We've got an integrator who is fitting out a motion lab for one university, and they want a six-legged walking research robot. They'd take two a year and run them as a pair: both walk up to a light carton, pick it up together and hold it while the experiment runs. Each robot takes up to 0.2 kg of it, out in front. Cartons are 80 to 120 mm wide. The floor is indoors, dry and level, with cords lying about, so I want 40 mm clear under the body. The walking lane is 500 mm wide. Keep each robot under 2.8 kg without its tether.

Power comes down a tether: 6 V at up to 18 A through a latching stop button, and 12 V at 1 A that stays on. It's fine if the robot sinks to the floor when someone hits stop. Their host talks RS-485 and takes 75 ohm video. They supply the camera (36 x 31 x 30 mm, 55 g plus a 40 g lens, 1/4-20 thread underneath) and its supply unit (104 x 86 x 28 mm, 110 g, M3 threads top and bottom, the lower four at 84 x 52 mm).

Students will write the code, so expect joints driven to the end of their travel at full force. Nothing should break. The robot must know where its joints are at switch-on, without a homing run. Going from walking to the carrying position should take under 2 seconds. The lab has hand tools and one technician, who must be able to swap a leg without opening up the body. We need to land at about €5,000 a robot for parts and shop time. Processes and suppliers are up to you.

**Design reasoning**

**What the legs must bear**

- Walking on three feet, the single middle leg on one side takes about half the weight. At the 2.8 kg limit that is 2.8 × 9.81 / 2 = 13.7 N.
- Each of two gripping points carries 0.1 kg, or 0.98 N. With friction of 0.3 on card, each must press with 3.3 N.
- Both loads last, so I size on what a small motor holds for long, taken as 40% of its stall torque.

**Decisions**

1. **The front legs are the arms.** A separate gripper would need its own drives and put weight at the nose. Legs with three axes (swing, lift, knee) can already reach forward and squeeze. The front swing runs from -10 to 115 degrees, counted forward from sideways. With the feet 135 mm from their hips, cartons of 120 to 80 mm need 94 to 102 degrees. Meanwhile the middle feet stand 37 and 64 mm ahead of their hips, to keep the centre of mass behind them.

2. **Folded legs, shanks nearly upright.** Hip link and thigh are 66 mm each, the shank 100. Stretched sideways, two legs would span 2 × (72 + 232) = 608 mm, too wide for the lane. Folded, the robot is about 450 mm wide in mid-step. The foot then stands 76 mm from the lift axis and only 11 mm from the knee.

3. **One motor, three gear trains.** All 18 joints use the same bought gear motor: 28 x 18 x 38 mm, 6 V, 0.2 N m stalled, 1000 deg/s. One type keeps the price and the spares down. Each mesh is taken at 95%.

| Axis | Ratio | Needed for long | Held for long | Stall | Speed |
|---|---|---|---|---|---|
| Swing | 7 | 0.53 N m | 0.53 N m | 1.33 N m | 143 deg/s |
| Lift | 16 | 1.04 N m | 1.10 N m | 2.75 N m | 62 deg/s |
| Knee | 6 | 0.15 N m | 0.43 N m | 1.09 N m | 166 deg/s |

   The knee's two meshes would give the lift only 0.43 N m, so the lift gets a third. A much higher ratio would eat into the 2 seconds for raising the arms.

4. **The swing motor stays in the body.** On the hip axis, driving directly, it would hold 0.08 N m. Instead it hangs head down, 34 mm from the hip, and a 17-tooth pinion drives a sector of a 119-tooth wheel under the hip link. A full wheel would only add weight, as no leg swings more than 125 degrees.

5. **Links are pairs of flat plates.** They are 2 mm aluminium, 24 mm apart in the hip link and the thigh, with the motor lying across them through a window. Milled box links would be stiffer, but cost far more shop time for twelve legs a year. The thigh sits 3 mm to one side, so one of its plates runs inside the hip link and the other outside. All pieces serve left and right legs.

6. **A coarse acetal first mesh.** In lift and knee it is module 0.7, 13 to 34 teeth. At stall the tooth force is 0.2 / 0.00455 = 44 N, and 44 / (5 × 0.7 × 0.43) gives 29 MPa at the root. The other meshes are module 0.5, in steel or anodised 7075.

7. **Sensors on the joints.** A hollow potentiometer on each joint gives its angle at switch-on, and gear play does not hide from it. Encoders on the motors would need homing.

8. **Metal stops at both ends of every joint.** The swing has a screw head in a slot of the lower plate. The lift has a stop plate with two arms, which the thigh lands on at 92 and -62 degrees. With equal arms the low stop would lie at -92, 32 degrees past the range, so the lower arm is longer, and the plate is turned over for legs of the other hand. The knee has a rod across the shank. It lands on the thigh's edge at 137 degrees, and at 8 on a 3 mm nose of the thigh's gear plate. Without the nose, the knee would bend through straight to -137. The nose is symmetric and serves either hand.

9. **A leg that slides into a closed body.** The body is two 2 mm plates, 43 mm apart on eight posts. Each leg turns on two pins screwed in from outside through their bearings. A hip axle built into the leg would mean lifting off the upper plate.

10. **What rides on top.** The swing motors stand 13 mm above the upper plate. The camera's supply unit therefore stands on 15 mm spacers, with the camera on a 4 mm foot. The control board lies in front under a fan.

11. **The board keeps neighbouring legs apart.** They can collide within their ranges, and the host runs the students' code. Seen from above, every part of a leg lies within 31 mm of the line from its hip to its knee or foot, whichever is farther out. Two such lines must therefore stay 31 + 31 = 62 mm apart. The board works them out from its 18 joint angles, slows both legs from 80 mm on, and at 68 lets them only move apart. The arms are 86 mm apart on the narrowest carton. The middle legs lose their last 6 degrees forward, which walking doesn't use.

**Leads and tether**

- Each motor and each potentiometer has its own lead and keyed plug. The leads that move are tied to thigh, hip link and upper plate, with free loops between, so nothing pulls on a plug.
- The board limits each motor's current and fuses each bridge. All 18 motors stalled draw 18 × 0.7 = 12.6 A.

**How the pieces are made**

- *Plates and decks* (6061-T6): laser-cut, then seats reamed in one set-up, because they set the gear centres. No bends and no moulds.
- *Posts, spacers, hubs, pins*: turned from bar. Body and deck posts have spigots that locate the plates.
- *Gears and shafts* (42CrMo4; 7075-T6 for sector and knee gear; acetal for the disc): turned or cut, then hobbed. Collars beside the teeth stay below the root, so the hob runs out.
- *Yoke, foot block, thigh bridges*: milled from block or flat bar.
- *Control board*: etched FR4, soldered.
- *Bought*: motors, potentiometers, flanged ball bearings (6 and 4 mm bore), dowels, screws, plugs, fan.

**Assembly and service**

1. Lower plate with bearings, swing pinions, posts and decks; then the upper plate.
2. Swing motors from above, one by one.
3. Each leg on the bench: hip gear plate, yoke, stop plate with its longer arm down, thigh, gears, window plates, motors through their windows, discs, shank and foot.
4. Slide each leg in from the side; fit two hip pins and the stop screw.
5. Board; plug in the leads; window frame with fan; supply plug; supply unit and camera. Tie the leads, then run each joint to its stop and store its offset.

To remove a leg, take out its two pins and stop screw, cut its tie at the body and draw its plugs through the grommet one by one.

**Check against the brief**

Not yet in the model below: the gear covers. They hold up its release.

- *0.2 kg carton, held for long*: not shown. With the feet about 160 mm from the swing axis it needs 0.53 N m and holds 0.53. There is no margin, and friction on card and the 40% of stall are both assumed and to be tested. If either falls short, the front feet need rubber tips. Further out it holds only briefly.
- *Cartons of 80 to 120 mm*: met, swing 102 to 94 degrees.
- *Walking at 2.8 kg*: not shown for the lift, which holds 1.10 N m and needs 1.04. That is 6% in hand on a guess, so a warm motor is to be tested.
- *Standing on four legs with the carton*: balance, and the load on the middle legs, to be tested. If the middle feet bore all 3.0 kg, each lift would need 3.0 × 9.81 / 2 × 0.076 = 1.12 N m, over the 1.10. Their true share has to be worked out first, and the feet drawn in if it is too much.
- *40 mm under the body*: met, 59 mm under the screw heads and about 49 under the lead loops.
- *500 mm lane*: met, about 450 mm.
- *2.8 kg*: estimated at 2.2 kg, and a cautious tally by piece gives 2.5, both without the gear covers. To be weighed with them.
- *Supply*: met, 12.6 of 18 A with every motor stalled. On the 12 V side, fan and camera supply take 1.2 + 5 = 6.2 of 12 W, and the logic has the rest. RS-485 and video run in the tether. The stop button cuts only the 6 V.
- *Camera and supply unit*: met for the camera's thread and the unit's lower four. The brief doesn't place the unit's upper threads, and the camera foot assumes two, 24 mm apart: to be asked of the buyer before the foot is cut.
- *Carrying position in 2 s*: the lift turns from 13 to 82 degrees in 69 / 62 = 1.1 s unloaded. To be tested under load.
- *Full force at the end of travel*: on paper the metal stops (decision 8) and the acetal teeth (29 MPa, where acetal yields at about 60) bear a stalled motor. Its heat is still open, see below. The lift's low stop bears the most: 2.75 N m at 6.4 mm is 430 N, which loads its arm to about 80 of the 240 MPa that 6061-T6 stands. The knee's nose takes 1.09 / 0.025 = 44 N, about 40 MPa at its neck, and the swing's screw 1.33 / 0.015 = 89 N. Running into a stop at full speed is to be tested.
- *Neighbouring legs*: kept apart on paper (decision 11). Whether two legs at full speed come to rest within 80 - 62 = 18 mm is to be tested.
- *Joint angles at switch-on*: met, once each joint has been run to its stop at assembly and its offset stored.
- *Leg swap with the body closed*: met. The new leg is then run to its stops once, to store its offsets.
- *Two a year at €5,000*: not costed; parts and shop time must be priced before release. One motor type, flat laser-cut plates, no moulds or press tools and shared left and right pieces serve it.

Weak spot I accept:

- The supply unit must come off before a rear swing motor can.

Weak spots I don't accept:

- The gears run open, and can crush a finger. Covers must keep fingers out of every mesh; their room beside the moving legs, and their weight, have to be worked out.
- A foot more than about 31 mm beside its knee overloads that knee for long holding (0.43 / 13.7), and students' code can put it there. The board lets go of a blocked joint, but must also cut back an overloaded one before its motor overheats. The current and time for both are still to be set.

design.py (build123d, millimetres) builds the pieces and their assembly, and ends with product, the parts list, where each made piece names the folder of its shop programs. Its other words: bodies: what moves as one, the first standing still; joins: how the copies of a body hold; joints: a tree, each at 0 in the pose drawn; stops: copies that meet at the end of a range; couples: gears, screws, belts and cables; cables: drawn only; order: each copy with the way it comes from, and how far; show: about six seconds of the product at work; yearly: how many are made in a year; spec: the ratings, loads, sizes and flows of such a product; drives: what moves each axis; tools: tool points with their payload; balances: it walks, flies, swims or balances. Part 1 of 3:

FILE: design.py
"""Tethered six-legged research robot. Each leg has three axes (swing, lift, knee). Each axis is a servo: a small gear motor drives it
through open spur gears, and the board reads a potentiometer on the joint itself. The front legs double as arms. +y is forward."""
import math
from collections import defaultdict, namedtuple

from build123d import *


# ---- Stock, fits and threads
SHEET, THICK_SHEET = 2, 4
LEAD_IN = 0.3
RUN, SLIP, PRESS = 0.05, 0.02, 0.03  # on the diameter
KNURL_BITE = 0.1  # a knurled seat is this much over its bore, and is drawn smooth
PITCH = {2: 0.4, 2.5: 0.45, 3: 0.5, 4: 0.7}
CLEAR = {2: 2.2, 2.5: 2.7, 3: 3.4, 4: 4.5}
SINK = {2: 4.5, 6.35: 12}  # countersunk heads
TAP_DEPTH, DRILL_DEPTH = 6, 7.5
LONG_TAP = (7, 8.5)  # tapped and drilled, where a screw goes in with its whole length
DOWEL_D, DOWEL_L = 2.5, 6  # ISO 2338 m6
DOWEL_TIGHT, DOWEL_FREE = DOWEL_D - 0.01, DOWEL_D + SLIP  # reamed

# ---- Body
HIP_X, HIP_PITCH, LOBE_R = 72, 115, 22
SIDE_X, NOTCH_Y, WAIST_R = 79, 114, 14
LOWER_Z, BODY_GAP = 63, 43  # the lower plate's top face; the room between the plates
UPPER_Z = LOWER_Z + BODY_GAP
ROOF_Z = UPPER_Z + SHEET
HIP_Z = LOWER_Z + BODY_GAP / 2
POST_D, SPIGOT_HOLE, SPIGOT_L = 6, 4.6, 1.8  # the posts' spigots stand in reamed holes, and set plates and decks to each other
SPIGOT_D = SPIGOT_HOLE - 2 * SLIP
BODY_POSTS = [(side * x, y) for x, y in ((70, 68), (57, 51), (70, -53), (70, -71)) for side in (-1, 1)]
DECK_POST_H, DECK_POST_INSET, DECK_W, DECK_RIM = 18, 22.5, 20, 1.5  # a post stands so far inboard of its servo's shaft
DECK_Z = LOWER_Z + DECK_POST_H
LEAD_HOLES = {"front": (61, 75.5), "middle": (57, -31), "rear": (60.5, -84)}
GROMMET_HOLE, GROMMET_BORE, GROMMET_D, GROMMET_LIP = 12, 8, 16, 2  # the plugs pass one by one
UPPER_OPENINGS, OPENING_R = [(47, 56, 64), (47, 98, 36), (-58, 70, 84), (-64, 96, 24)], 8  # y, width, length
LOWER_OPENINGS = [(47, 102, 70), (-57, 104, 92), (-56, 122, 68), (97, 34, 18)]
CLIP_Y, CLIP_D, CLIP_W, CLIP_T, CLIP_ARM, CLIP_END, CLIP_HOLE = -131, 8, 10, 1.2, 12, 17, 4.4  # squeezes three cables, 8.6 across together
WASHER_D, WASHER_BORE, WASHER_T, NUT_FLATS, NUT_H = 9, 4.3, 0.8, 7, 3.2  # M4

# ---- Servo motor, a plain gear motor that is screwed on by its face: output on z, the case's top on z = 0
SERVO_L, SERVO_W, SERVO_H, SERVO_NOSE, SERVO_CORNER = 28, 18, 38, 9.5, 1
SERVO_MID = SERVO_NOSE - SERVO_L / 2
SERVO_BOSS_D, SERVO_SEAMS, SERVO_OUTLET_Z = 8, (-8, -32), -35
SERVO_SCREWS = [(x, y) for x in (-15.5, -5.5) for y in (-6, 6)]
CASE_SCREWS = [(SERVO_MID + x, y) for x in (-11, 11) for y in (-6, 6)]
SERVO_PLAY, DRIVER_HOLE = 0.8, 4.5  # across a servo's window, which it enters head first, so that its lead never passes; the way to a swing servo's screws
SPLINE_D, SPLINE_ROOT, SPLINE_TEETH, SPLINE_L, SPLINE_TOP = 4.8, 4.3, 15, 2.8, 5.5
SERVO_TORQUE, SERVO_SPEED, MESH_EFFICIENCY = 0.2, 1000, 0.95  # N m stalled; degrees a second; a greased mesh with its shaft's ball bearings
SERVO_VOLTS, SERVO_STALL_AMPS, SERVO_DUTY = 6, 0.7, 0.4  # the share of its stall torque that it holds for long

# ---- Joint potentiometer: it rides on a seat with a flat, either way up, and its fork grips a dowel in the plate beside it
POT_D, POT_T, POT_ROTOR_D, POT_BORE, POT_FLAT, POT_GRIP = 18, 4.5, 10.5, 8, 3.6, 0.02
POT_PIN_R, POT_FORK_R, POT_FORK_W, POT_FORK_T, POT_OUTLET = 11.25, 13, 5.5, 2.5, 135  # the lead leaves at this angle to the fork

# ---- Gears, all greased
Teeth = namedtuple("Teeth", "number module angle backlash", defaults=(0.5, 20, 0.03))
SERVO_TEETH, DISC_TEETH = (Teeth(number, 0.7, 25, 0.05) for number in (13, 34))  # coarse and stout: the acetal bears 29 MPa at the root with the motor stalled
INPUT_TEETH, WHEEL_TEETH = Teeth(20), Teeth(46)  # the input shaft drives the middle gear or the knee gear
MIDDLE_TEETH, LIFT_TEETH = Teeth(18), Teeth(48)
SWING_TEETH, SECTOR_TEETH = Teeth(17), Teeth(119)


def tip_d(teeth):
    return teeth.module * (teeth.number + 2)


def centres(pinion, wheel):
    return pinion.module * (pinion.number + wheel.number) / 2


DISC_CENTRES, WHEEL_CENTRES = centres(SERVO_TEETH, DISC_TEETH), centres(INPUT_TEETH, WHEEL_TEETH)
LIFT_CENTRES, SWING_CENTRES = centres(MIDDLE_TEETH, LIFT_TEETH), centres(SWING_TEETH, SECTOR_TEETH)
FRONT_SERVO_ANGLE = 40  # the front swing servos stand back from the notch
SECTOR_HALF = 32 * 360 / SECTOR_TEETH.number
SECTOR_HUB_R, SECTOR_WINDOW_RADII, SECTOR_WINDOW_ARC, SECTOR_WINDOW_R = 7, (12.5, 26.5), (17, 80), 3

# ---- Flanged ball bearings, flanges inward
Bearing = namedtuple("Bearing", "name bore d flange_d flange_t inner_d outer_bore")
AXLE_BEARING, SHAFT_BEARING = Bearing("Bearing", 6, 10, 11.2, 0.5, 7.2, 8.6), Bearing("Shaft bearing", 4, 9, 10.3, 0.6, 5.4, 7.5)  # MF106, F684
AXLE_D, JOURNAL_D, SHOULDER_D, SHAFT_D = AXLE_BEARING.bore, SHAFT_BEARING.bore, 7, 5
AXLE_FLANGE, SHAFT_FLANGE, BEARING_W = AXLE_BEARING.flange_t, SHAFT_BEARING.flange_t, 2.5
AXLE_SEAT, SHAFT_SEAT = AXLE_BEARING.d - 0.01, SHAFT_BEARING.d - 0.01  # N7
SHAFT_PLAY, AXLE_PLAY = 0.15, 0.1  # at each end

# ---- Legs: x along the link, z across it toward the discs
HIP_L, THIGH_L, SHANK_L = 66, 66, 100
LINK_GAP, STAGGER = 24, 3  # between a link's plates; the thigh's offset from the hip link
INNER = LINK_GAP / 2
OUTER = INNER + SHEET
HIP_R, HIP_TAIL, THIGH_ROOT_R, THIGH_KNEE_R = 13.5, 10, 12, 16
THIGH_TAPER = math.degrees(math.asin((THIGH_KNEE_R - THIGH_ROOT_R) / THIGH_L))
YOKE_H, HIP_TAPER = 15, (10, 30)  # half the hip link's height at the yoke, and where it narrows
MIDDLE_X = HIP_L - LIFT_CENTRES
HIP_DISC_X = MIDDLE_X - WHEEL_CENTRES
HIP_SERVO_X = HIP_DISC_X - DISC_CENTRES
THIGH_DISC_X = THIGH_L - WHEEL_CENTRES
THIGH_SERVO_X = THIGH_DISC_X - DISC_CENTRES
SPACER_D, SPACER_X, SPACER_Y = 5, 38.5, 10.5
HIP_SPACERS = [(SPACER_X, y) for y in (-SPACER_Y, SPACER_Y)]
BRIDGES, BRIDGE_W, BRIDGE_T = [(53.5, y) for y in (-12.5, 12.5)], 9, 5
BRIDGE_HOLE_X = 2  # a screw ahead of the bridge's middle and a dowel behind it
BRIDGE_SCREWS, BRIDGE_DOWELS = ([(x + way * BRIDGE_HOLE_X, y) for x, y in BRIDGES] for way in (1, -1))
THIGH_SCREWS = [*BRIDGE_SCREWS, (0, 0)]
YOKE_SCREWS, YOKE_DOWELS = ([(x, y) for y in (-12, 12)] for x in (0, -7.5))
YOKE_NOSE, YOKE_THROAT, YOKE_MOUTH, YOKE_R = 5.5, 7.5, 19, 4.5
SECTOR_SCREWS = [(-4, y) for y in (-8, 8)]
LIFT_SCREW_R, LIFT_FACE_D, AXLE_HOLE_D, AXLE_HOLE_L = 7, 19, 4, 18
GEAR_HOLE_D, WHEEL_HOLE_R, RECESS_R, RECESS_W, RECESS_DEPTH = 5.5, 7, 7.25, 6, 3.5  # lighten the gears
SHANK_GAP, SHANK_TOP_R, SHANK_END_W, SHANK_PLATE_L = 44, 9.5, 16, 55
HUB_D, HUB_T, HUB_SCREW_R = 16, 4, 6
CROSS_PIN_D, CROSS_PIN_L, CROSS_PIN_WALL, CROSS_PIN_SLOT = 2, 16, 0.4, 0.24  # ISO 8752 as driven in, 2.4 across when free
HUB_Z = (SHANK_GAP - HUB_T) / 2
BLOCK_L, BLOCK_T = 17, 12
BLOCK_SCREWS = [(SHANK_PLATE_L - BLOCK_L / 2 + 5 * k, 3.5 * k) for k in (-1, 0, 1)]
WINDOW_X, WINDOW_L, WINDOW_W, WINDOW_R = 44, 7, 27, 3
ROD_D, ROD_SEAT_L = 6, 6.5
ROD_L = SHANK_L - SHANK_PLATE_L

# ---- Axes. Swing counts forward from sideways, lift up from level, the knee's bend from straight.
# The board keeps each joint in its range and neighbouring legs apart; the host keeps the legs clear of the tether
SWING_RANGE = {"front": (-10, 115), "middle": (-45, 60), "rear": (-85, 25)}
LIFT_RANGE, KNEE_RANGE = (-60, 90), (10, 135)
ROW_Y = {"front": HIP_PITCH, "middle": 0, "rear": -HIP_PITCH}

# ---- Metal stops, just past both ends of the ranges. Each potentiometer is zeroed on its joint's stop
OVERRUN = 2
LIFT_LOW_STOP, KNEE_LOW_STOP = LIFT_RANGE[0] - OVERRUN, KNEE_RANGE[0] - OVERRUN
SWING_STOP_R, STOP_HEAD_D, STOP_HEAD_H, STOP_SLOT_PLAY = 15, 7, 4, 0.6  # the head of an M4 screw under the sector, in a slot of the lower plate
LIFT_STOP, LIFT_STOP_H, LIFT_STOP_GAP, LIFT_STOP_SCREW = LIFT_RANGE[1] + OVERRUN, 12.5, 11.2, (41.5, 0)  # two faces that the thigh's gear plate lands on
KNEE_STOP_X, KNEE_STOP_D, KNEE_STOP_HOLE = 25, 4, 3  # a rod across the shank that lands on the thigh's plates
KNEE_NOSE_ROOT, KNEE_NOSE_NECK, KNEE_NOSE_END = (14, 7), 22, 26  # from the knee's axis; the rod lands on the nose's side when the leg is nearly straight
KNEE_STOP = 90 + THIGH_TAPER + math.degrees(math.acos((THIGH_KNEE_R + KNEE_STOP_D / 2) / KNEE_STOP_X))

# ---- Turned pieces as steps (diameter, from z, to z)
SHAFT_FACE, AXLE_FACE = INNER - SHAFT_FLANGE, INNER - AXLE_FLANGE  # the inner faces of their bearings
SHAFT_END, AXLE_END = SHAFT_FACE - SHAFT_PLAY, AXLE_FACE - AXLE_PLAY
FAR_FROM, FAR_TO, NEAR_FROM, NEAR_TO = -6, 0, 1.5, 8.5  # the two planes of gears in a link
POT_FROM = -AXLE_FACE + 0.6
POT_TO = POT_FROM + POT_T
DISC_HUB_FROM, DISC_FROM, DISC_TO = SHAFT_FACE + BEARING_W, OUTER + 1.7, OUTER + 6.7
DISC_SEAT_D, DISC_FLANGE_D, DISC_NOSE_D, DISC_NOSE_L, DISC_FLOOR, SHAFT_FLAT = 9.1, 11, 6, 0.5, 1.1, 1.6
MIDDLE_SEAT_D, MIDDLE_FROM, MIDDLE_TO = 5.6, FAR_FROM + 0.8, FAR_TO - 0.7
INPUT_SHAFT = [(JOURNAL_D, -OUTER, -SHAFT_END), (SHAFT_D, -SHAFT_END, FAR_FROM), (tip_d(INPUT_TEETH), FAR_FROM, FAR_TO),
               (SHAFT_D, FAR_TO, SHAFT_FACE), (JOURNAL_D, SHAFT_FACE, DISC_TO - DISC_FLOOR - 0.3)]
SHAFT_FLAT_FROM = DISC_HUB_FROM - 0.2
MIDDLE_SHAFT = [(JOURNAL_D, -OUTER, -SHAFT_END), (SHAFT_D, -SHAFT_END, MIDDLE_FROM), (MIDDLE_SEAT_D, MIDDLE_FROM, MIDDLE_TO), (SHOULDER_D, MIDDLE_TO, NEAR_FROM),
                (tip_d(MIDDLE_TEETH), NEAR_FROM, NEAR_TO), (SHAFT_D, NEAR_TO, SHAFT_END), (JOURNAL_D, SHAFT_END, OUTER)]
MIDDLE_GEAR = [(tip_d(WHEEL_TEETH), MIDDLE_FROM, MIDDLE_TO)]
DISC_GEAR = [(tip_d(DISC_TEETH), DISC_FROM, DISC_TO)]
DISC_HUB = [(DISC_NOSE_D, DISC_HUB_FROM, DISC_HUB_FROM + DISC_NOSE_L), (DISC_FLANGE_D, DISC_HUB_FROM + DISC_NOSE_L, DISC_FROM), (DISC_SEAT_D, DISC_FROM, DISC_TO)]
LIFT_GEAR = [(AXLE_D, -INNER - STAGGER, -AXLE_END), (SHOULDER_D, -AXLE_END, POT_FROM), (POT_BORE, POT_FROM, NEAR_FROM), (tip_d(LIFT_TEETH), NEAR_FROM, NEAR_TO),
             (LIFT_FACE_D, NEAR_TO, INNER - STAGGER), (SHOULDER_D, INNER - STAGGER, AXLE_END), (AXLE_D, AXLE_END, OUTER)]
KNEE_GEAR = [(AXLE_D, STAGGER - SHANK_GAP / 2 - SHEET, -AXLE_END), (SHOULDER_D, -AXLE_END, POT_FROM), (POT_BORE, POT_FROM, FAR_FROM + 0.2),
             (tip_d(WHEEL_TEETH), FAR_FROM + 0.2, FAR_TO), (SHOULDER_D, FAR_TO, AXLE_END), (AXLE_D, AXLE_END, STAGGER + SHANK_GAP / 2 + SHEET)]
SOCKET_FROM = SHEET + 0.3  # where a pinion begins, above its servo's case
SERVO_PINION = [(tip_d(SERVO_TEETH), SOCKET_FROM, DISC_TO - INNER)]
SWING_DROP = DECK_POST_H + SHEET  # from a swing servo's case down to the lower plate
SWING_HUB_D, SWING_FROM, SWING_TO, SWING_SOCKET_TO = 7, 13, 18, SPLINE_TOP + 0.5  # it stands on its bearing, and floats on the spline
SWING_PINION = [(SWING_HUB_D, SOCKET_FROM, SWING_FROM), (tip_d(SWING_TEETH), SWING_FROM, SWING_TO),
                (SHAFT_D, SWING_TO, SWING_DROP - SHAFT_FLANGE), (JOURNAL_D, SWING_DROP - SHAFT_FLANGE, SWING_DROP + SHEET)]
SLEEVE_END, SWING_POT_TO = BODY_GAP / 2 - AXLE_FLANGE - AXLE_PLAY, BODY_GAP / 2 - AXLE_FLANGE - 0.6
HIP_SLEEVE = [(AXLE_D + PRESS, YOKE_H - 5, YOKE_H), (POT_BORE, YOKE_H, SWING_POT_TO), (SHOULDER_D, SWING_POT_TO, SLEEVE_END)]
PILOT_HOLE, PILOT_L, PILOT_HOLE_L, PIN_THREAD_L, PIN_KEY, PIN_KEY_L = 4, 2.5, 4, 6.5, 2.5, 2
HIP_PIN = [(3, SLEEVE_END - PILOT_L - PIN_THREAD_L, SLEEVE_END - PILOT_L), (PILOT_HOLE - SLIP, SLEEVE_END - PILOT_L, SLEEVE_END), (AXLE_D, SLEEVE_END, BODY_GAP / 2 + SHEET)]
KNEE_HUB = [(HUB_D, -HUB_T / 2, HUB_T / 2)]
KNEE_STOP_ROD = [(KNEE_STOP_HOLE - RUN, -SHANK_GAP / 2 - SHEET, -SHANK_GAP / 2), (KNEE_STOP_D, -SHANK_GAP / 2, SHANK_GAP / 2 - AXLE_PLAY),
                 (KNEE_STOP_HOLE - RUN, SHANK_GAP / 2 - AXLE_PLAY, SHANK_GAP / 2 + SHEET - AXLE_PLAY)]

# ---- Board, window frame and fan
BOARD_Y, BOARD_W, BOARD_L, BOARD_T, BOARD_LIFT, BOARD_R = 47, 114, 72, 1.6, 5, 3
BOARD_TOP = ROOF_Z + BOARD_LIFT + BOARD_T
FRAME_W, FRAME_L, FRAME_POST_H, FRAME_WINDOW, FRAME_WINDOW_R = 80, 62, 17, 39, 13
FRAME_Z = BOARD_TOP + FRAME_POST_H
FRAME_POSTS = [(x, y) for x in (-35, 35) for y in (-25, 25)]
FAN_S, FAN_T, FAN_P, FAN_HOLE, FAN_BORE, FAN_HUB, FAN_ARM, FAN_BLADES = 50, 10, 40, 4.3, 47.2, 25, 2, 7
FAN_SCREWS = [(x, y) for x in (-FAN_P / 2, FAN_P / 2) for y in (-FAN_P / 2, FAN_P / 2)]
Series = namedtuple("Series", "name amps pitch ends width height mated pin hole")
XH, PH = Series("XH", 3, 2.5, 4.9, 5.75, 7, 9.8, 0.64, 0.95), Series("PH", 2, 2, 3.9, 4.5, 6, 8, 0.5, 0.75)  # JST
HEADER_WALL, HEADER_FLOOR, HEADER_OFFSET, HEADER_STEP = 0.6, 2, 0.55, 7  # the housing stands so far behind its pins
SERVO_HEADERS, SENSOR_HEADERS = ([(side * x, HEADER_STEP * (4 - k)) for side in (-1, 1) for k in range(9)] for x in (52.5, 44.5))
DATA_HEADER, FAN_HEADER = (-16, -31.5), (22, -31.5)
SOCKETS = {"Servo": (PH, 2, SERVO_HEADERS), "Sensor": (PH, 3, SENSOR_HEADERS), "Data": (XH, 4, [DATA_HEADER]), "Fan": (XH, 2, [FAN_HEADER])}
INLET, INLET_PITCH, INLET_HOLE = (0, -27.7), 7.2, 2.7  # XT60PW, by its pins; it stands out behind the frame, where a hand reaches its plug
INLET_W, INLET_H, INLET_BACK, INLET_MOUTH, INLET_DEPTH, INLET_WALL, INLET_KEY, INLET_PLUG_L = 15.5, 8.4, 1.85, 16.35, 7.5, 1, 2.5, 12

# ---- Camera and its supply unit
BOX_Y, BOX_W, BOX_L, BOX_H, BOX_LIFT = -71, 104, 86, 28, 15  # it comes off, by four screws from below, before a rear swing servo does
BOX_Z = ROOF_Z + BOX_LIFT
BOX_SCREWS = [(x, y) for x in (-42, 42) for y in (-26, 26)]
BOX_INLET_X, BOX_INLET_Z, BOX_OUTLET_X, GLAND_D, GLAND_L = 36, 20, -13, 6, 2
CAMERA_Y, CAMERA_W, CAMERA_L, CAMERA_H, LENS_Z = -63, 36, 31, 30, 15
FOOT_L, FOOT_BACK, FOOT_T, FOOT_SCREWS = 47, 8, THICK_SHEET, [(-12, -27.5), (12, -27.5)]  # the screws stand clear behind the jacks
CAMERA_Z = BOX_Z + BOX_H + FOOT_T
TRIPOD_D, TRIPOD_PITCH, TRIPOD_CLEAR, TRIPOD_L, TRIPOD_DEPTH = 6.35, 1.27, 6.8, 9.5, 8  # 1/4-20 UNC
MOUNT_D, MOUNT_L, MOUNT_THREAD_D, MOUNT_THREAD_L = 28, 14, 25.4, 4  # C-mount, 1"-32
LENS = [(MOUNT_THREAD_D, -MOUNT_THREAD_L, 0), (27, 0, 4), (30, 4, 15), (28, 15, 18), (32, 18, 28), (30, 28, 31), (34, 31, 39)]
VIDEO_JACK, SUPPLY_JACK = (-6, 20), (10, 22)  # x and height on the camera's back
BNC_D, SUPPLY_D, JACK_L = 9.6, 5.5, 8
VIDEO_PLUG = [(14, 2, 12), (10, 12, 22), (7, 22, 32)]
SUPPLY_PLUG = [(9, 2, 13), (6, 13, 20)]

# ---- Leads and tether
LEAD_D, LEAD_BEND, LEAD_STEP = 1.3, 5, 1.4
FAN_WIRE_D = 1
CURL_X, CURL_Z = 55, -30  # the knee leads' slack under the hip link
LANES, LANE_Z = {"middle": 62.2, "rear": 65.2, "front": 63}, ROOF_Z + 5.5  # the leads' way over the upper plate, two abreast and three high
# A leg's four leads are tied to its hip link and to the upper plate, and nothing slides in the grommet. Between the ties lies a free loop,
# 10 or more longer than the widest swing needs: its stations from the hip (outward, toward the discs, heading)
LOOPS = {"front": [(27, -8, 270), (17, -19.5, 185)], "middle": [(-27, -15.5, 180), (-48, -23, 270)], "rear": [(-25, -15.5, 180), (-45, -23, 270)]}
LOOP_Z, BODY_TIE_GAP, BODY_TIE_BEARING = 17, 17, {"front": 45, "middle": 180, "rear": 180}  # the tie's place from its grommet
BAND_W, BAND_T, BAND_SPAN, BAND_HEAD, BAND_HOLE = 1.8, 0.8, 3.2, (3.2, 3.2, 2.4), 2.2  # a cable tie, drawn shut round its leads and a strip of plate
HIP_TIE_X, THIGH_TIE_X, TIE_STRIP = 8.5, 24, 3
STRAND_D, THIN_D, STRAND_R, STRAND_TWIST = 4, 2.5, 3.2, 30
CLIP_Z, CLIP_R = UPPER_Z - CLIP_D / 2 - CLIP_T, 2.15  # the cables' centres where the clip squeezes them
TETHER = [(-6, -167, 100), (-36, -191, 103), (-82, -201, 110), (-118, -200, 119), (-153, -193, 127), (-190, -181, 132), (-228, -160, 131),
          (-262, -132, 125), (-300, -70, 110), (-324, -10, 88), (-332, 40, 48), (-332, 85, 19)]
TETHER_PLUG, TETHER_END = [(14, 0, 10), (20, 10, 34), (24, 34, 46)], (-332, 125, 12)
LABEL_D, LABEL_L, TIE_D, TIE_R, TIE_AT = 4.5, 8, 2.2, 7, 8
MARKER_AT, MARKER_WAY, MARKER_D = (-230, -173, 121), (-1, 0.7, -0.1), 3.5  # a pale sleeve on the thin cable


def sin(degrees):
    return math.sin(math.radians(degrees))


def cos(degrees):
    return math.cos(math.radians(degrees))


def knee_for(lift, height=0, inward=False):
    """The bend of the knee that sets the foot's tip at this height, with the shank leaning out or in."""
    slope = math.degrees(math.asin((HIP_Z + THIGH_L * sin(lift) - ROD_D / 2 - height) / (SHANK_L - ROD_D / 2)))
    return lift + (180 - slope if inward else slope)


# row, side, swing, lift, knee
LEGS = {
    "front left": ("front", -1, 110, 82, 134),
    "front right": ("front", 1, 97, 82, 134),
    "middle left": ("middle", -1, 15, 13, knee_for(13)),
    "middle right": ("middle", 1, 27, 13, knee_for(13)),
    "rear left": ("rear", -1, -32, 13, knee_for(13, inward=True)),
    "rear right": ("rear", 1, -43, 12, knee_for(12)),
}


def polar(radius, angle):
    return radius * cos(angle), radius * sin(angle)


def thigh_edge(x):
    return (THIGH_ROOT_R + x * sin(THIGH_TAPER)) / cos(THIGH_TAPER)


def inboard(row, side):
    """The direction from a hip to its swing pinion."""
    return 90 + side * (90 + FRONT_SERVO_ANGLE * (row == "front"))


def hip_seat(row, side, angle=0):
    return Pos(side * HIP_X, ROW_Y[row], HIP_Z) * Rot(0, 0, angle)


def body_tie(row, side):
    """Under the upper plate, with its leads along y."""
    (x, y), bearing = LEAD_HOLES[row], 90 - side * (90 - BODY_TIE_BEARING[row])
    return Pos(side * x, y, UPPER_Z) * Rot(0, 0, bearing + 90) * Pos(0, -BODY_TIE_GAP)


def point(place, *xyz):
    return list((place * Pos(*xyz)).position)


LIFT_SCREWS, LIFT_HOLES = [polar(LIFT_SCREW_R, 45 + 90 * k) for k in range(4)], [polar(RECESS_R, 90 * k) for k in range(4)]
WHEEL_HOLES = [polar(WHEEL_HOLE_R, 60 * k) for k in range(6)]
HUB_SCREWS = [polar(HUB_SCREW_R, 60 + 120 * k) for k in range(3)]
HIPS = {(row, side): (side * HIP_X, y) for row, y in ROW_Y.items() for side in (-1, 1)}
SWING_SERVOS, POT_PINS = ({hip: point(hip_seat(*hip, inboard(*hip)), r, 0, 0)[:2] for hip in HIPS} for r in (SWING_CENTRES, POT_PIN_R))
DECK_POSTS = {(row, side): (x - side * DECK_POST_INSET, y) for (row, side), (x, y) in SWING_SERVOS.items()}
SWING_SCREWS = [(x + side * dx, y + dy) for (row, side), (x, y) in SWING_SERVOS.items() for dx, dy in SERVO_SCREWS]
GROMMETS = [(side * x, y) for x, y in LEAD_HOLES.values() for side in (-1, 1)]
TIE_HOLES = [point(body_tie(*hip), way * (BAND_SPAN + BAND_T) / 2, 0, 0)[:2] for hip in HIPS for way in (-1, 1)]
HIP_TIE, THIGH_TIE = (HIP_TIE_X, YOKE_H - TIE_STRIP / 2), (THIGH_TIE_X, thigh_edge(THIGH_TIE_X) - TIE_STRIP / 2)  # the middle of the strip
BASE = (Align.CENTER, Align.CENTER, Align.MIN)
TOP = (Align.CENTER, Align.CENTER, Align.MAX)


# ---------------------------------------------------------------- Sketches and hole lists that pieces share
def outline(steps):
    """The (radius, z) corners of a stepped piece, with a lead-in on each outer corner."""
    points = []
    for k, (d, start, end) in enumerate(steps):
        r = d / 2
        before, after = (steps[j][0] / 2 if 0 <= j < len(steps) else 0 for j in (k - 1, k + 1))
        lead = [min(LEAD_IN, (end - start) / 4) if r - other > 2 * LEAD_IN else 0 for other in (before, after)]
        points += [(r - lead[0], start), (r, start + lead[0]), (r, end - lead[1]), (r - lead[1], end)]
    return list(dict.fromkeys(points))


def section(steps, bore=0):
    """Half the section of a stepped piece, to revolve about z."""
    start, end, r = steps[0][1], steps[-1][2], bore / 2
    inside = [(r + LEAD_IN, end), (r, end - LEAD_IN), (r, start + LEAD_IN), (r + LEAD_IN, start)] if bore else [(0, end), (0, start)]
    with BuildSketch(Plane.XZ) as half:
        Polygon(*outline(steps), *inside, align=None)
    return half.sketch


def tooth_gaps(teeth, z=0):
    """The gaps of an involute spur gear that has a tooth on +x."""
    pitch_r, step = teeth.module * teeth.number / 2, 360 / teeth.number
    base_r, root_r, out_r = pitch_r * cos(teeth.angle), pitch_r - 1.25 * teeth.module, pitch_r + 1.1 * teeth.module

    def involute(r):
        angle = math.acos(base_r / r)
        return math.degrees(math.tan(angle) - angle)

    def half_gap(r):
        return step / 4 + math.degrees(teeth.backlash / 2 / pitch_r) + involute(r) - involute(pitch_r)

    low_r = max(base_r, root_r)
    with BuildSketch() as gap:
        with BuildLine():
            for way in (-1, 1):
                ThreePointArc(*[polar(r, way * half_gap(r)) for r in (low_r, (low_r + out_r) / 2, out_r)])
            CenterArc((0, 0), out_r, -half_gap(out_r), 2 * half_gap(out_r))
            Polyline(*[polar(r, way * half_gap(low_r)) for r, way in dict.fromkeys(((low_r, -1), (root_r, -1), (root_r, 1), (low_r, 1)))])
        make_face()
    with BuildSketch(Plane.XY.offset(z)) as gaps:
        with PolarLocations(0, teeth.number, step / 2):
            add(gap.sketch)
    return gaps.sketch


def spline_points(play=0):
    return [polar(((SPLINE_ROOT if k % 2 else SPLINE_D) + play) / 2, 180 * k / SPLINE_TEETH) for k in range(2 * SPLINE_TEETH)]


def spline(z, play=0):
    with BuildSketch(Plane.XY.offset(z)) as serration:
        Polygon(*spline_points(play), align=None)
    return serration.sketch


def flatted(d, flat, z=0):
    """A circle with a flat on +x, so far from its centre."""
    with BuildSketch(Plane.XY.offset(z)) as shape:
        Circle(d / 2)
        with Locations((flat, 0)):
            Rectangle(d, d, align=(Align.MIN, Align.CENTER), mode=Mode.SUBTRACT)
    return shape.sketch


def flat_cut(flat, start, end):
    """What the mill takes off a shaft for a flat on +x."""
    with BuildPart() as cut:
        with Locations((flat, 0, start)):
            Box(POT_BORE, POT_BORE, end - start, align=(Align.MIN, Align.CENTER, Align.MIN))
    return cut.part


def tapped(size, depth=TAP_DEPTH, drilled=DRILL_DEPTH):
    """A blind tapped hole that runs down from z = 0."""
    with BuildPart() as hole:
        Cylinder(size / 2, depth, align=TOP)
        Cylinder((size - PITCH[size]) / 2, drilled, align=TOP)
    return hole.part


def holes(places, d, dx=0, dy=0):
    return [(x + dx, y + dy, d) for x, y in places]


def circles(hole_list):
    with BuildSketch() as rounds:
        for x, y, d in hole_list:
            with Locations((x, y)):
                Circle(d / 2)
    return rounds.sketch


def servo_windows(*centres, tie=None):
    """With a notch in each long side for a cable tie, if there is one."""
    with BuildSketch() as windows:
        with Locations(*centres):
            RectangleRounded(SERVO_L + SERVO_PLAY, SERVO_W + SERVO_PLAY, SERVO_CORNER)
        if tie:
            with Locations((tie[0], 0)):
                RectangleRounded(BAND_W + 1, 2 * tie[1] - TIE_STRIP, 0.4)
    return windows.sketch


def arc_slot(radius, start, end, width):
    with BuildSketch() as slot:
        with BuildLine():
            arc = CenterArc((0, 0), radius, start, end - start)
        SlotArc(arc, width)
    return slot.sketch


def stop_slots():
    """Each ends where the screw's head under the sector meets it."""
    spare = OVERRUN - math.degrees(STOP_SLOT_PLAY / 2 / SWING_STOP_R)
    with BuildSketch() as slots:
        for (row, side), at in HIPS.items():
            low, high = SWING_RANGE[row]
            ends = sorted(270 - side * (90 - swing) for swing in (low - spare, high + spare))
            with Locations(at):
                add(arc_slot(SWING_STOP_R, *ends, STOP_HEAD_D + STOP_SLOT_PLAY))
    return slots.sketch


def openings(sizes):
    with BuildSketch() as cut_outs:
        for y, width, length in sizes:
            with Locations((0, y)):
                RectangleRounded(width, length, OPENING_R)
    return cut_outs.sketch


def tapered(r0, r1, length):
    """Two round ends joined by their tangents."""
    lean = 90 + math.degrees(math.asin((r1 - r0) / length))
    (x0, y0), (x1, y1) = polar(r0, lean), polar(r1, lean)
    with BuildSketch() as link:
        with BuildLine():
            ThreePointArc((x0, y0), (-r0, 0), (x0, -y0))
            ThreePointArc((length + x1, y1), (length + r1, 0), (length + x1, -y1))
            for way in (-1, 1):
                Line((x0, way * y0), (length + x1, way * y1))
        make_face()
    return link.sketch


def hip_link_outline():
    with BuildSketch() as link:
        edge = [(-HIP_TAIL, YOKE_H), (HIP_TAPER[0], YOKE_H), (HIP_TAPER[1], HIP_R), (HIP_L, HIP_R)]
        Polygon(*[(x, -y) for x, y in edge], *edge[::-1], align=None)
        fillet(link.vertices().group_by(Axis.X)[0], SHEET)
        with Locations((HIP_L, 0)):
            Circle(HIP_R)
    return link.sketch


def body_outline():
    rear = -HIP_PITCH - LOBE_R
    with BuildSketch() as plate:
        with Locations((0, -HIP_PITCH)):
            Rectangle(2 * SIDE_X, HIP_PITCH + NOTCH_Y, align=(Align.CENTER, Align.MIN))
            SlotCenterToCenter(2 * HIP_X, 2 * LOBE_R)
        with Locations(*[at for (row, side), at in HIPS.items() if row != "rear"]):
            Circle(LOBE_R)
        fillet([v for v in plate.vertices() if v.Y > rear + 1 and (abs(abs(v.X) - SIDE_X) < 0.01 or abs(v.Y - NOTCH_Y) < 0.01)], WAIST_R)
    return plate.sketch


def deck_holes(row):
    x, post_x = SWING_SERVOS[row, 1][0], DECK_POSTS[row, 1][0]
    screws = [(side * (x + dx), dy) for dx, dy in SERVO_SCREWS for side in (-1, 1)]
    return holes(screws, CLEAR[2]), holes([(-x, 0), (x, 0)], SERVO_BOSS_D) + holes([(-post_x, 0), (post_x, 0)], SPIGOT_HOLE)


# Each plate's holes: the plain ones, then the reamed ones. Seats from this size up have a lead-in; what goes into smaller ones has its own.
SEAT_MIN = 6
HIP_SEATS = [(HIP_DISC_X, 0, SHAFT_SEAT), (MIDDLE_X, 0, SHAFT_SEAT), (HIP_L, 0, AXLE_SEAT), *holes(YOKE_DOWELS, DOWEL_FREE)]
THIGH_SEATS = [(THIGH_DISC_X, 0, SHAFT_SEAT), (THIGH_L, 0, AXLE_SEAT), *holes(BRIDGE_DOWELS, DOWEL_FREE)]
BODY_SEATS = holes(HIPS.values(), AXLE_SEAT) + holes(BODY_POSTS, SPIGOT_HOLE)
HOLES = {
    "upper plate": (holes(FRAME_POSTS, CLEAR[3], dy=BOARD_Y) + holes(BOX_SCREWS, CLEAR[3], dy=BOX_Y) + [(-CLIP_ARM, CLIP_Y, CLEAR[4])]
                    + holes(GROMMETS, GROMMET_HOLE) + holes(TIE_HOLES, BAND_HOLE), BODY_SEATS + holes(POT_PINS.values(), DOWEL_TIGHT)),
    "lower plate": (holes(SWING_SCREWS, DRIVER_HOLE), BODY_SEATS + holes(SWING_SERVOS.values(), SHAFT_SEAT) + holes(DECK_POSTS.values(), SPIGOT_HOLE)),
    "front deck": deck_holes("front"),
    "deck": deck_holes("middle"),
    "hip gear plate": (holes([*YOKE_SCREWS, *HIP_SPACERS, LIFT_STOP_SCREW], CLEAR[2.5]) + holes(SERVO_SCREWS, CLEAR[2], HIP_SERVO_X),
                       HIP_SEATS + [(HIP_SERVO_X, 0, SERVO_BOSS_D)]),
    "hip window plate": (holes(YOKE_SCREWS + HIP_SPACERS, CLEAR[2.5]), HIP_SEATS + [(HIP_L + POT_PIN_R, 0, DOWEL_TIGHT)]),
    "thigh gear plate": (holes(BRIDGE_SCREWS, CLEAR[2.5]) + holes(SERVO_SCREWS, CLEAR[2], THIGH_SERVO_X),
                         THIGH_SEATS + [(THIGH_SERVO_X, 0, SERVO_BOSS_D), (0, 0, SHOULDER_D + SLIP)]),
    "thigh window plate": (holes(THIGH_SCREWS, CLEAR[2.5]), THIGH_SEATS + [(THIGH_L + POT_PIN_R, 0, DOWEL_TIGHT)]),
    "shank plate": (holes(HUB_SCREWS, CLEAR[2]) + holes(BLOCK_SCREWS, CLEAR[2.5]), [(0, 0, AXLE_D + SLIP), (KNEE_STOP_X, 0, KNEE_STOP_HOLE)]),
    "swing sector": (holes(SECTOR_SCREWS, CLEAR[2.5]), [(0, 0, POT_BORE + SLIP)]),
    "window frame": (holes(FRAME_POSTS, CLEAR[3]) + holes(FAN_SCREWS, CLEAR[4]), []),
    "camera foot": (holes(FOOT_SCREWS, CLEAR[3]), []),
}


def hole_pattern(name):
    return circles(sum(HOLES[name], []))


def seat_edges(plate, name, z):
    """The mouths of a plate's reamed seats on the face at z, where they take a lead-in."""
    rounds = plate.edges().filter_by(GeomType.CIRCLE)
    return [edge for x, y, d in HOLES[name][1] if d >= SEAT_MIN for edge in rounds if edge.is_closed and (edge.arc_center - Vector(x, y, z)).length < 0.01]


# ---------------------------------------------------------------- Body
def make_upper_plate():
    with BuildPart() as plate:
        with BuildSketch():
            add(body_outline())
            add(servo_windows(*[(x + side * SERVO_MID, y) for (row, side), (x, y) in SWING_SERVOS.items()]), mode=Mode.SUBTRACT)
            add(openings(UPPER_OPENINGS), mode=Mode.SUBTRACT)
            add(hole_pattern("upper plate"), mode=Mode.SUBTRACT)
        extrude(amount=SHEET)
        chamfer(seat_edges(plate, "upper plate", 0), LEAD_IN)
    return plate.part


def make_lower_plate():
    with BuildPart() as plate:
        with BuildSketch():
            add(body_outline())
            add(openings(LOWER_OPENINGS), mode=Mode.SUBTRACT)
            add(stop_slots(), mode=Mode.SUBTRACT)
            add(hole_pattern("lower plate"), mode=Mode.SUBTRACT)
        extrude(amount=SHEET)
        chamfer(seat_edges(plate, "lower plate", SHEET), LEAD_IN)
    return plate.part


def deck(name, row):
    """Carries the two swing servos of a row, head down"""
    with BuildPart() as plate:
        with BuildSketch():
            RectangleRounded(2 * (SWING_SERVOS[row, 1][0] + SERVO_NOSE + DECK_RIM), DECK_W, 2 * DECK_RIM)
            add(hole_pattern(name), mode=Mode.SUBTRACT)
        extrude(amount=SHEET)
        chamfer(seat_edges(plate, name, SHEET), LEAD_IN)
    return plate.part


def make_front_deck():
    return deck("front deck", "front")


def make_deck():
    return deck("deck", "middle")


def post(d, length, size):
    """A round post, tapped at both ends."""
    with BuildPart() as piece:
        revolve(section([(d, 0, length)]), Axis.Z)
        with Locations(Pos(0, 0, length), Rot(180, 0, 0)):
            add(tapped(size), mode=Mode.SUBTRACT)
    return piece.part


def spigot_post(length):
    """A post with a spigot at each end, which stops short of the screw's head."""
    with BuildPart() as piece:
        revolve(section([(SPIGOT_D, -SPIGOT_L, length + SPIGOT_L)]), Axis.Z)
        Cylinder(POST_D / 2, length, align=BASE)
        with Locations(Pos(0, 0, length + SPIGOT_L), Pos(0, 0, -SPIGOT_L) * Rot(180, 0, 0)):
            add(tapped(3, *LONG_TAP), mode=Mode.SUBTRACT)
    return piece.part


def make_body_post():
    return spigot_post(BODY_GAP)


def make_deck_post():
    return spigot_post(DECK_POST_H)


def make_frame_post():
    return post(POST_D, FRAME_POST_H, 3)


def make_window_frame():
    with BuildPart() as frame:
        with BuildSketch():
            RectangleRounded(FRAME_W, FRAME_L, SHEET)
            RectangleRounded(FRAME_WINDOW, FRAME_WINDOW, FRAME_WINDOW_R, mode=Mode.SUBTRACT)
            add(hole_pattern("window frame"), mode=Mode.SUBTRACT)
        extrude(amount=SHEET)
    return frame.part


def make_camera_foot():
    with BuildPart() as foot:
        with BuildSketch():
            with Locations((0, -FOOT_BACK)):
                RectangleRounded(CAMERA_W, FOOT_L, SHEET)
            add(hole_pattern("camera foot"), mode=Mode.SUBTRACT)
        extrude(amount=FOOT_T)
        with Locations(Rot(180, 0, 0)):
            CounterSinkHole(TRIPOD_CLEAR / 2, SINK[TRIPOD_D] / 2, counter_sink_angle=90)
    return foot.part


def pin_row(count, pitch):
    return [(pitch * (k - (count - 1) / 2), 0) for k in range(count)]


def make_pulse_board():
    """Reads the 18 joints and pulses their motors through 18 current-limited bridges"""
    with BuildPart() as board:
        with BuildSketch():
            RectangleRounded(BOARD_W, BOARD_L, BOARD_R)
            pins = [pin for series, count, points in SOCKETS.values() for at in points for pin in holes(pin_row(count, series.pitch), series.hole, *at)]
            add(circles(holes(FRAME_POSTS, 3.2) + pins + holes(pin_row(2, INLET_PITCH), INLET_HOLE, *INLET)), mode=Mode.SUBTRACT)
        extrude(amount=BOARD_T)
    return board.part


# ---------------------------------------------------------------- Hip
def make_hip_yoke():
    """Straddles the lift servo and carries both hip sleeves in one line. Its dowel holes run right through, and set the link's plates to each other"""
    with BuildPart() as yoke:
        with BuildSketch(Plane.XZ):
            with Locations((-HIP_TAIL, 0)):
                Rectangle(HIP_TAIL + YOKE_NOSE, 2 * YOKE_H, align=(Align.MIN, Align.CENTER))
            with Locations((-YOKE_THROAT, 0)):
                RectangleRounded(SERVO_L, YOKE_MOUTH, YOKE_R, align=(Align.MIN, Align.CENTER), mode=Mode.SUBTRACT)
        extrude(amount=INNER, both=True)
        with Locations(Pos(0, 0, YOKE_H), Pos(0, 0, -YOKE_H) * Rot(180, 0, 0)):
            CounterSinkHole(AXLE_D / 2, AXLE_D / 2 + LEAD_IN, YOKE_H, 90)
        with Locations(*[Pos(x, way * INNER, z) * Rot(-90 * way, 0, 0) for x, z in YOKE_SCREWS for way in (-1, 1)]):
            add(tapped(2.5), mode=Mode.SUBTRACT)
        with Locations(*[Pos(x, 0, z) * Rot(90, 0, 0) for x, z in YOKE_DOWELS]):
            Cylinder(DOWEL_TIGHT / 2, LINK_GAP, mode=Mode.SUBTRACT)
        with Locations(*[Pos(x, y, -YOKE_H) * Rot(180, 0, 0) for x, y in SECTOR_SCREWS]):
            add(tapped(2.5, *LONG_TAP), mode=Mode.SUBTRACT)
    return yoke.part


def make_hip_sleeve():
    """Pressed into the yoke. The upper one turns the potentiometer by its flat, the lower one centres the sector"""
    with BuildPart() as sleeve:
        revolve(section(HIP_SLEEVE), Axis.Z)
        add(flat_cut(POT_FLAT, SWING_POT_TO - POT_T, SLEEVE_END), mode=Mode.SUBTRACT)
        with Locations((0, 0, SLEEVE_END)):
            CounterSinkHole(PILOT_HOLE / 2, PILOT_HOLE / 2 + LEAD_IN, PILOT_HOLE_L, 90)
            Hole(3 / 2)
    return sleeve.part


def make_hip_pin():
    """Screwed through its bearing into a sleeve, with low-strength thread lock, once the leg has been slid into the closed body.

    With both pins and the stop screw out, the leg slides out again."""
    with BuildPart() as pin:
        revolve(section(HIP_PIN), Axis.Z)
        with BuildSketch(Plane.XY.offset(HIP_PIN[-1][2])):
            RegularPolygon(PIN_KEY / 2, 6, major_radius=False)
        extrude(amount=-PIN_KEY_L, mode=Mode.SUBTRACT)
    return pin.part


def sector_blank():
    tip_r = tip_d(SECTOR_TEETH) / 2
    (x, y), (hub_x, hub_y) = polar(tip_r, 180 - SECTOR_HALF), polar(SECTOR_HUB_R, 180 - SECTOR_HALF)
    with BuildSketch() as window:
        with BuildLine():
            inner, outer = [CenterArc((0, 0), r, 180 - SECTOR_WINDOW_ARC[1], SECTOR_WINDOW_ARC[1] - SECTOR_WINDOW_ARC[0]) for r in SECTOR_WINDOW_RADII]
            for end in (0, 1):
                Line(inner @ end, outer @ end)
        make_face()
        fillet(window.vertices(), SECTOR_WINDOW_R)
    with BuildSketch() as blank:
        with BuildLine():
            ThreePointArc((x, y), (-tip_r, 0), (x, -y))
            ThreePointArc((hub_x, hub_y), (SECTOR_HUB_R, 0), (hub_x, -hub_y))
            for way in (-1, 1):
                Line((x, way * y), (hub_x, way * hub_y))
        make_face()
        add([window.sketch, window.sketch.mirror(Plane.XZ)], mode=Mode.SUBTRACT)
        add(hole_pattern("swing sector"), mode=Mode.SUBTRACT)
    return blank.sketch


def make_swing_sector():
    with BuildPart() as sector:
        extrude(sector_blank(), THICK_SHEET, dir=(0, 0, 1))
        chamfer(seat_edges(sector, "swing sector", THICK_SHEET), LEAD_IN)
        extrude(tooth_gaps(SECTOR_TEETH), THICK_SHEET, dir=(0, 0, 1), mode=Mode.SUBTRACT)
        with Locations((-SWING_STOP_R, 0)):
            Hole(4 / 2)
    return sector.part


def make_hip_gear_plate():
    with BuildPart() as plate:
        with BuildSketch():
            add(hip_link_outline())
            add(hole_pattern("hip gear plate"), mode=Mode.SUBTRACT)
        extrude(amount=SHEET)
        chamfer(seat_edges(plate, "hip gear plate", 0), LEAD_IN)
    return plate.part


def make_hip_window_plate():
    with BuildPart() as plate:
        with BuildSketch():
            add(hip_link_outline())
            add(servo_windows((HIP_SERVO_X + SERVO_MID, 0), tie=HIP_TIE), mode=Mode.SUBTRACT)
            add(hole_pattern("hip window plate"), mode=Mode.SUBTRACT)
        extrude(amount=SHEET)
        chamfer(seat_edges(plate, "hip window plate", SHEET), LEAD_IN)
    return plate.part


def make_leg_spacer():
    return post(SPACER_D, LINK_GAP, 2.5)


def lift_stop_outline():
    """The raised thigh lands on the arm at -y, the lowered one on the longer arm at +y."""
    def face(angle, side):
        lean = angle + THIGH_TAPER - 90
        return [(HIP_L - (THIGH_ROOT_R + y * sin(lean)) / cos(lean), side * y) for y in (0, LIFT_STOP_H)]

    with BuildSketch() as stop:
        Polygon((SPACER_X, -LIFT_STOP_H), *face(LIFT_STOP, -1)[::-1], *face(-LIFT_LOW_STOP, 1), (SPACER_X, LIFT_STOP_H), align=None)
        with Locations((MIDDLE_X + LIFT_STOP_GAP / 2, 0)):
            SlotCenterToCenter(LIFT_STOP_GAP, LIFT_STOP_GAP, mode=Mode.SUBTRACT)
        add(circles(holes(HIP_SPACERS, SPACER_D + 0.2) + [(HIP_L, 0, tip_d(LIFT_TEETH) + 0.6)]), mode=Mode.SUBTRACT)  # clear of the lift gear
    return stop.sketch


def make_lift_stop():
    """Lies inside the hip's gear plate, round the middle shaft, with its back against the two spacers and its longer arm down"""
    with BuildPart() as stop:
        extrude(lift_stop_outline(), THICK_SHEET, dir=(0, 0, 1))
        with Locations(LIFT_STOP_SCREW):
            Hole(2.5 / 2)
    return stop.part


# ---------------------------------------------------------------- Gears
def toothed(steps, teeth):
    """The step that carries the teeth: its first and last z."""
    return next((start, end) for d, start, end in steps if d == tip_d(teeth))


def gear(steps, teeth, bore=0):
    start, end = toothed(steps, teeth)
    with BuildPart() as piece:
        revolve(section(steps, bore), Axis.Z)
        extrude(tooth_gaps(teeth, start), end - start, dir=(0, 0, 1), mode=Mode.SUBTRACT)
    return piece.part


def splined(steps, teeth, floor):
    """A pinion with a blind socket for the servo's spline."""
    with BuildPart() as pinion:
        add(gear(steps, teeth))
        with Locations(Pos(0, 0, SOCKET_FROM) * Rot(180, 0, 0)):
            CounterSinkHole(SPLINE_ROOT / 2, SPLINE_D / 2 + LEAD_IN, floor - SOCKET_FROM, 90)
        extrude(spline(SOCKET_FROM, SLIP), floor - SPLINE_TOP + SPLINE_L, dir=(0, 0, 1), mode=Mode.SUBTRACT)
    return pinion.part


def make_servo_pinion():
    with BuildPart() as pinion:
        add(splined(SERVO_PINION, SERVO_TEETH, SPLINE_TOP))
        Hole(CLEAR[2] / 2)
    return pinion.part


def make_swing_pinion():
    return splined(SWING_PINION, SWING_TEETH, SWING_SOCKET_TO)


def make_disc_gear():
    return gear(DISC_GEAR, DISC_TEETH, DISC_SEAT_D - KNURL_BITE)


def make_disc_hub():
    """The disc is pressed on its knurl, up to the flange. It slides on the input shaft's flat, and one screw draws it against the bearing's inner ring"""
    with BuildPart() as hub:
        revolve(section(DISC_HUB), Axis.Z)
        extrude(flatted(JOURNAL_D + SLIP, SHAFT_FLAT + SLIP / 2, DISC_HUB_FROM), DISC_TO - DISC_FLOOR - DISC_HUB_FROM, dir=(0, 0, 1), mode=Mode.SUBTRACT)
        with Locations((0, 0, DISC_TO)):
            Hole(CLEAR[2] / 2)
    return hub.part


def make_input_shaft():
    end = INPUT_SHAFT[-1][2]
    with BuildPart() as shaft:
        add(gear(INPUT_SHAFT, INPUT_TEETH))
        add(flat_cut(SHAFT_FLAT, SHAFT_FLAT_FROM, end), mode=Mode.SUBTRACT)
        with Locations((0, 0, end)):
            add(tapped(2), mode=Mode.SUBTRACT)
    return shaft.part


def make_middle_shaft():
    """The middle gear is pressed on its knurled seat."""
    return gear(MIDDLE_SHAFT, MIDDLE_TEETH)


def make_middle_gear():
    with BuildPart() as piece:
        add(gear(MIDDLE_GEAR, WHEEL_TEETH, MIDDLE_SEAT_D - KNURL_BITE))
        with Locations(*WHEEL_HOLES):
            Hole(GEAR_HOLE_D / 2)
    return piece.part


def make_lift_gear():
    """One piece with the lift axle; the thigh's gear plate is screwed to its face, the window plate to its far end."""
    with BuildPart() as piece:
        add(gear(LIFT_GEAR, LIFT_TEETH))
        add(flat_cut(POT_FLAT, POT_FROM, POT_TO), mode=Mode.SUBTRACT)
        with Locations(*LIFT_SCREWS):
            Hole(2 / 2)
        with Locations(*LIFT_HOLES):
            Hole(GEAR_HOLE_D / 2)
        with BuildSketch(Plane.XY.offset(NEAR_FROM)):
            Circle(RECESS_R + RECESS_W / 2)
            Circle(RECESS_R - RECESS_W / 2, mode=Mode.SUBTRACT)
        extrude(amount=RECESS_DEPTH, mode=Mode.SUBTRACT)
        with Locations((0, 0, OUTER)):
            Hole(AXLE_HOLE_D / 2, AXLE_HOLE_L)
        with Locations(Pos(0, 0, LIFT_GEAR[0][1]) * Rot(180, 0, 0)):
            add(tapped(2.5), mode=Mode.SUBTRACT)
    return piece.part


def make_knee_gear():
    """One piece with the knee axle; a hub is pinned to each end."""
    with BuildPart() as piece:
        add(gear(KNEE_GEAR, WHEEL_TEETH))
        add(flat_cut(POT_FLAT, POT_FROM, POT_TO), mode=Mode.SUBTRACT)
        with Locations(*WHEEL_HOLES):
            Hole(GEAR_HOLE_D / 2)
        with Locations(*[Pos(0, 0, STAGGER + way * HUB_Z) * Rot(90, 0, 0) for way in (-1, 1)]):
            Cylinder(CROSS_PIN_D / 2, HUB_D, mode=Mode.SUBTRACT)
    return piece.part

# ---------------------------------------------------------------- Thigh and shank
def knee_nose():
    """Symmetric, so that it stops the knee's rod on either hand."""
    half = KNEE_STOP_X * sin(KNEE_LOW_STOP) - KNEE_STOP_D / 2
    edge = [(THIGH_L + x, y) for x, y in (KNEE_NOSE_ROOT, (KNEE_NOSE_NECK, half), (KNEE_NOSE_END, half))]
    with BuildSketch() as nose:
        Polygon(*[(x, -y) for x, y in edge], *edge[::-1], align=None)
    return nose.sketch


def make_thigh_gear_plate():
    with BuildPart() as plate:
        with BuildSketch():
            add(tapered(THIGH_ROOT_R, THIGH_KNEE_R, THIGH_L))
            add(knee_nose())
            add(hole_pattern("thigh gear plate"), mode=Mode.SUBTRACT)
        extrude(amount=SHEET)
        chamfer(seat_edges(plate, "thigh gear plate", 0), LEAD_IN)
        with Locations(*[(x, y, SHEET) for x, y in LIFT_SCREWS]):
            CounterSinkHole(CLEAR[2] / 2, SINK[2] / 2, counter_sink_angle=90)
    return plate.part


def make_thigh_window_plate():
    with BuildPart() as plate:
        with BuildSketch():
            add(tapered(THIGH_ROOT_R, THIGH_KNEE_R, THIGH_L))
            add(servo_windows((THIGH_SERVO_X + SERVO_MID, 0), tie=THIGH_TIE), mode=Mode.SUBTRACT)
            add(hole_pattern("thigh window plate"), mode=Mode.SUBTRACT)
        extrude(amount=SHEET)
        chamfer(seat_edges(plate, "thigh window plate", SHEET), LEAD_IN)
    return plate.part


def make_thigh_bridge():
    """A screw and a dowel in each end: it can't turn, and it sets the thigh's plates to each other."""
    with BuildPart() as bridge:
        Box(BRIDGE_W, BRIDGE_T, LINK_GAP, align=BASE)
        with Locations(Pos(0, 0, LINK_GAP), Rot(180, 0, 0)):
            with Locations((BRIDGE_HOLE_X, 0)):
                add(tapped(2.5), mode=Mode.SUBTRACT)
        with Locations((-BRIDGE_HOLE_X, 0)):
            Hole(DOWEL_TIGHT / 2)
    return bridge.part


def make_knee_stop():
    """Captive between the shank's plates"""
    with BuildPart() as rod:
        revolve(section(KNEE_STOP_ROD), Axis.Z)
    return rod.part


def make_knee_hub():
    with BuildPart() as hub:
        revolve(section(KNEE_HUB, AXLE_D + SLIP), Axis.Z)
        with Locations(*HUB_SCREWS):
            Hole(2 / 2)
        Cylinder(CROSS_PIN_D / 2, 2 * HUB_D, rotation=(90, 0, 0), mode=Mode.SUBTRACT)
    return hub.part


def make_shank_plate():
    with BuildPart() as plate:
        with BuildSketch() as side:
            Polygon((0, -SHANK_TOP_R), (SHANK_PLATE_L, -SHANK_END_W / 2), (SHANK_PLATE_L, SHANK_END_W / 2), (0, SHANK_TOP_R), align=None)
            fillet(side.vertices().group_by(Axis.X)[-1], SHEET / 2)
            with BuildLine():
                top = ThreePointArc((0, SHANK_TOP_R), (-SHANK_TOP_R, 0), (0, -SHANK_TOP_R))
                Line(top @ 1, top @ 0)
            make_face()
            add(hole_pattern("shank plate"), mode=Mode.SUBTRACT)
        extrude(amount=SHEET)
        chamfer(seat_edges(plate, "shank plate", 0) + seat_edges(plate, "shank plate", SHEET), LEAD_IN)
    return plate.part


def make_foot_block():
    with BuildPart() as block:
        with Locations((SHANK_PLATE_L - BLOCK_L / 2, 0, 0)):
            Box(BLOCK_L, BLOCK_T, SHANK_GAP)
        with BuildSketch(Plane.XZ):
            with Locations((WINDOW_X, 0)):
                RectangleRounded(WINDOW_L, WINDOW_W, WINDOW_R)
        extrude(amount=BLOCK_T, both=True, mode=Mode.SUBTRACT)
        with Locations(*[Pos(x, y, way * SHANK_GAP / 2) * Rot(90 - 90 * way, 0, 0) for x, y in BLOCK_SCREWS for way in (-1, 1)]):
            add(tapped(2.5, drilled=DRILL_DEPTH - 0.5), mode=Mode.SUBTRACT)
        with Locations(Pos(SHANK_PLATE_L, 0, 0) * Rot(0, 90, 0)):
            CounterSinkHole((ROD_D - KNURL_BITE) / 2, ROD_D / 2 + LEAD_IN, ROD_SEAT_L, 90)
    return block.part


def make_foot_rod():
    """The ball end is up. Below z = 0 it is knurled, and pressed home in the foot block."""
    with BuildPart() as rod:
        with Locations((0, 0, -ROD_SEAT_L)):
            Cylinder(ROD_D / 2, ROD_SEAT_L + ROD_L - ROD_D / 2, align=BASE)
        chamfer(rod.edges().group_by(Axis.Z)[0], LEAD_IN)
        with Locations((0, 0, ROD_L - ROD_D / 2)):
            Sphere(ROD_D / 2, arc_size1=0, align=BASE)
    return rod.part


# ---------------------------------------------------------------- Bought units
def make_servo_case():
    with BuildPart() as case:
        with BuildSketch():
            with Locations((SERVO_MID, 0)):
                RectangleRounded(SERVO_L, SERVO_W, SERVO_CORNER)
        extrude(amount=-SERVO_H)
        chamfer(case.edges().group_by(Axis.Z)[0], 0.5)
        with BuildSketch(*[Plane.XY.offset(z) for z in SERVO_SEAMS]):
            with Locations((SERVO_MID, 0)):
                Rectangle(SERVO_L + 1, SERVO_W + 1)
                RectangleRounded(SERVO_L - 0.5, SERVO_W - 0.5, SERVO_CORNER, mode=Mode.SUBTRACT)
        extrude(amount=0.25, mode=Mode.SUBTRACT)
        Cylinder((SERVO_BOSS_D - 0.05) / 2, SHEET, align=BASE)
        Cylinder(SPLINE_D / 2 + 0.05, SHEET, align=BASE, mode=Mode.SUBTRACT)
        with Locations(*SERVO_SCREWS):
            Hole(2 / 2, TAP_DEPTH)
        with Locations(*[(x, y, -SERVO_H) for x, y in CASE_SCREWS]):
            Cylinder(1.5, 2, mode=Mode.SUBTRACT)
        with Locations((SERVO_NOSE, 0, SERVO_OUTLET_Z)):  # the lead's outlet
            Box(2, 4.5, 1.9, mode=Mode.SUBTRACT)
    return case.part


def make_servo_output():
    with BuildPart() as output:
        Cylinder(SPLINE_D / 2, SOCKET_FROM, align=BASE)
        Cylinder(SPLINE_ROOT / 2 - 0.05, SPLINE_TOP, align=BASE)
        extrude(spline(SOCKET_FROM), SPLINE_L - 0.1, dir=(0, 0, 1))
        with Locations((0, 0, SPLINE_TOP)):
            Hole(2 / 2, SPLINE_TOP - 0.5)
    return output.part
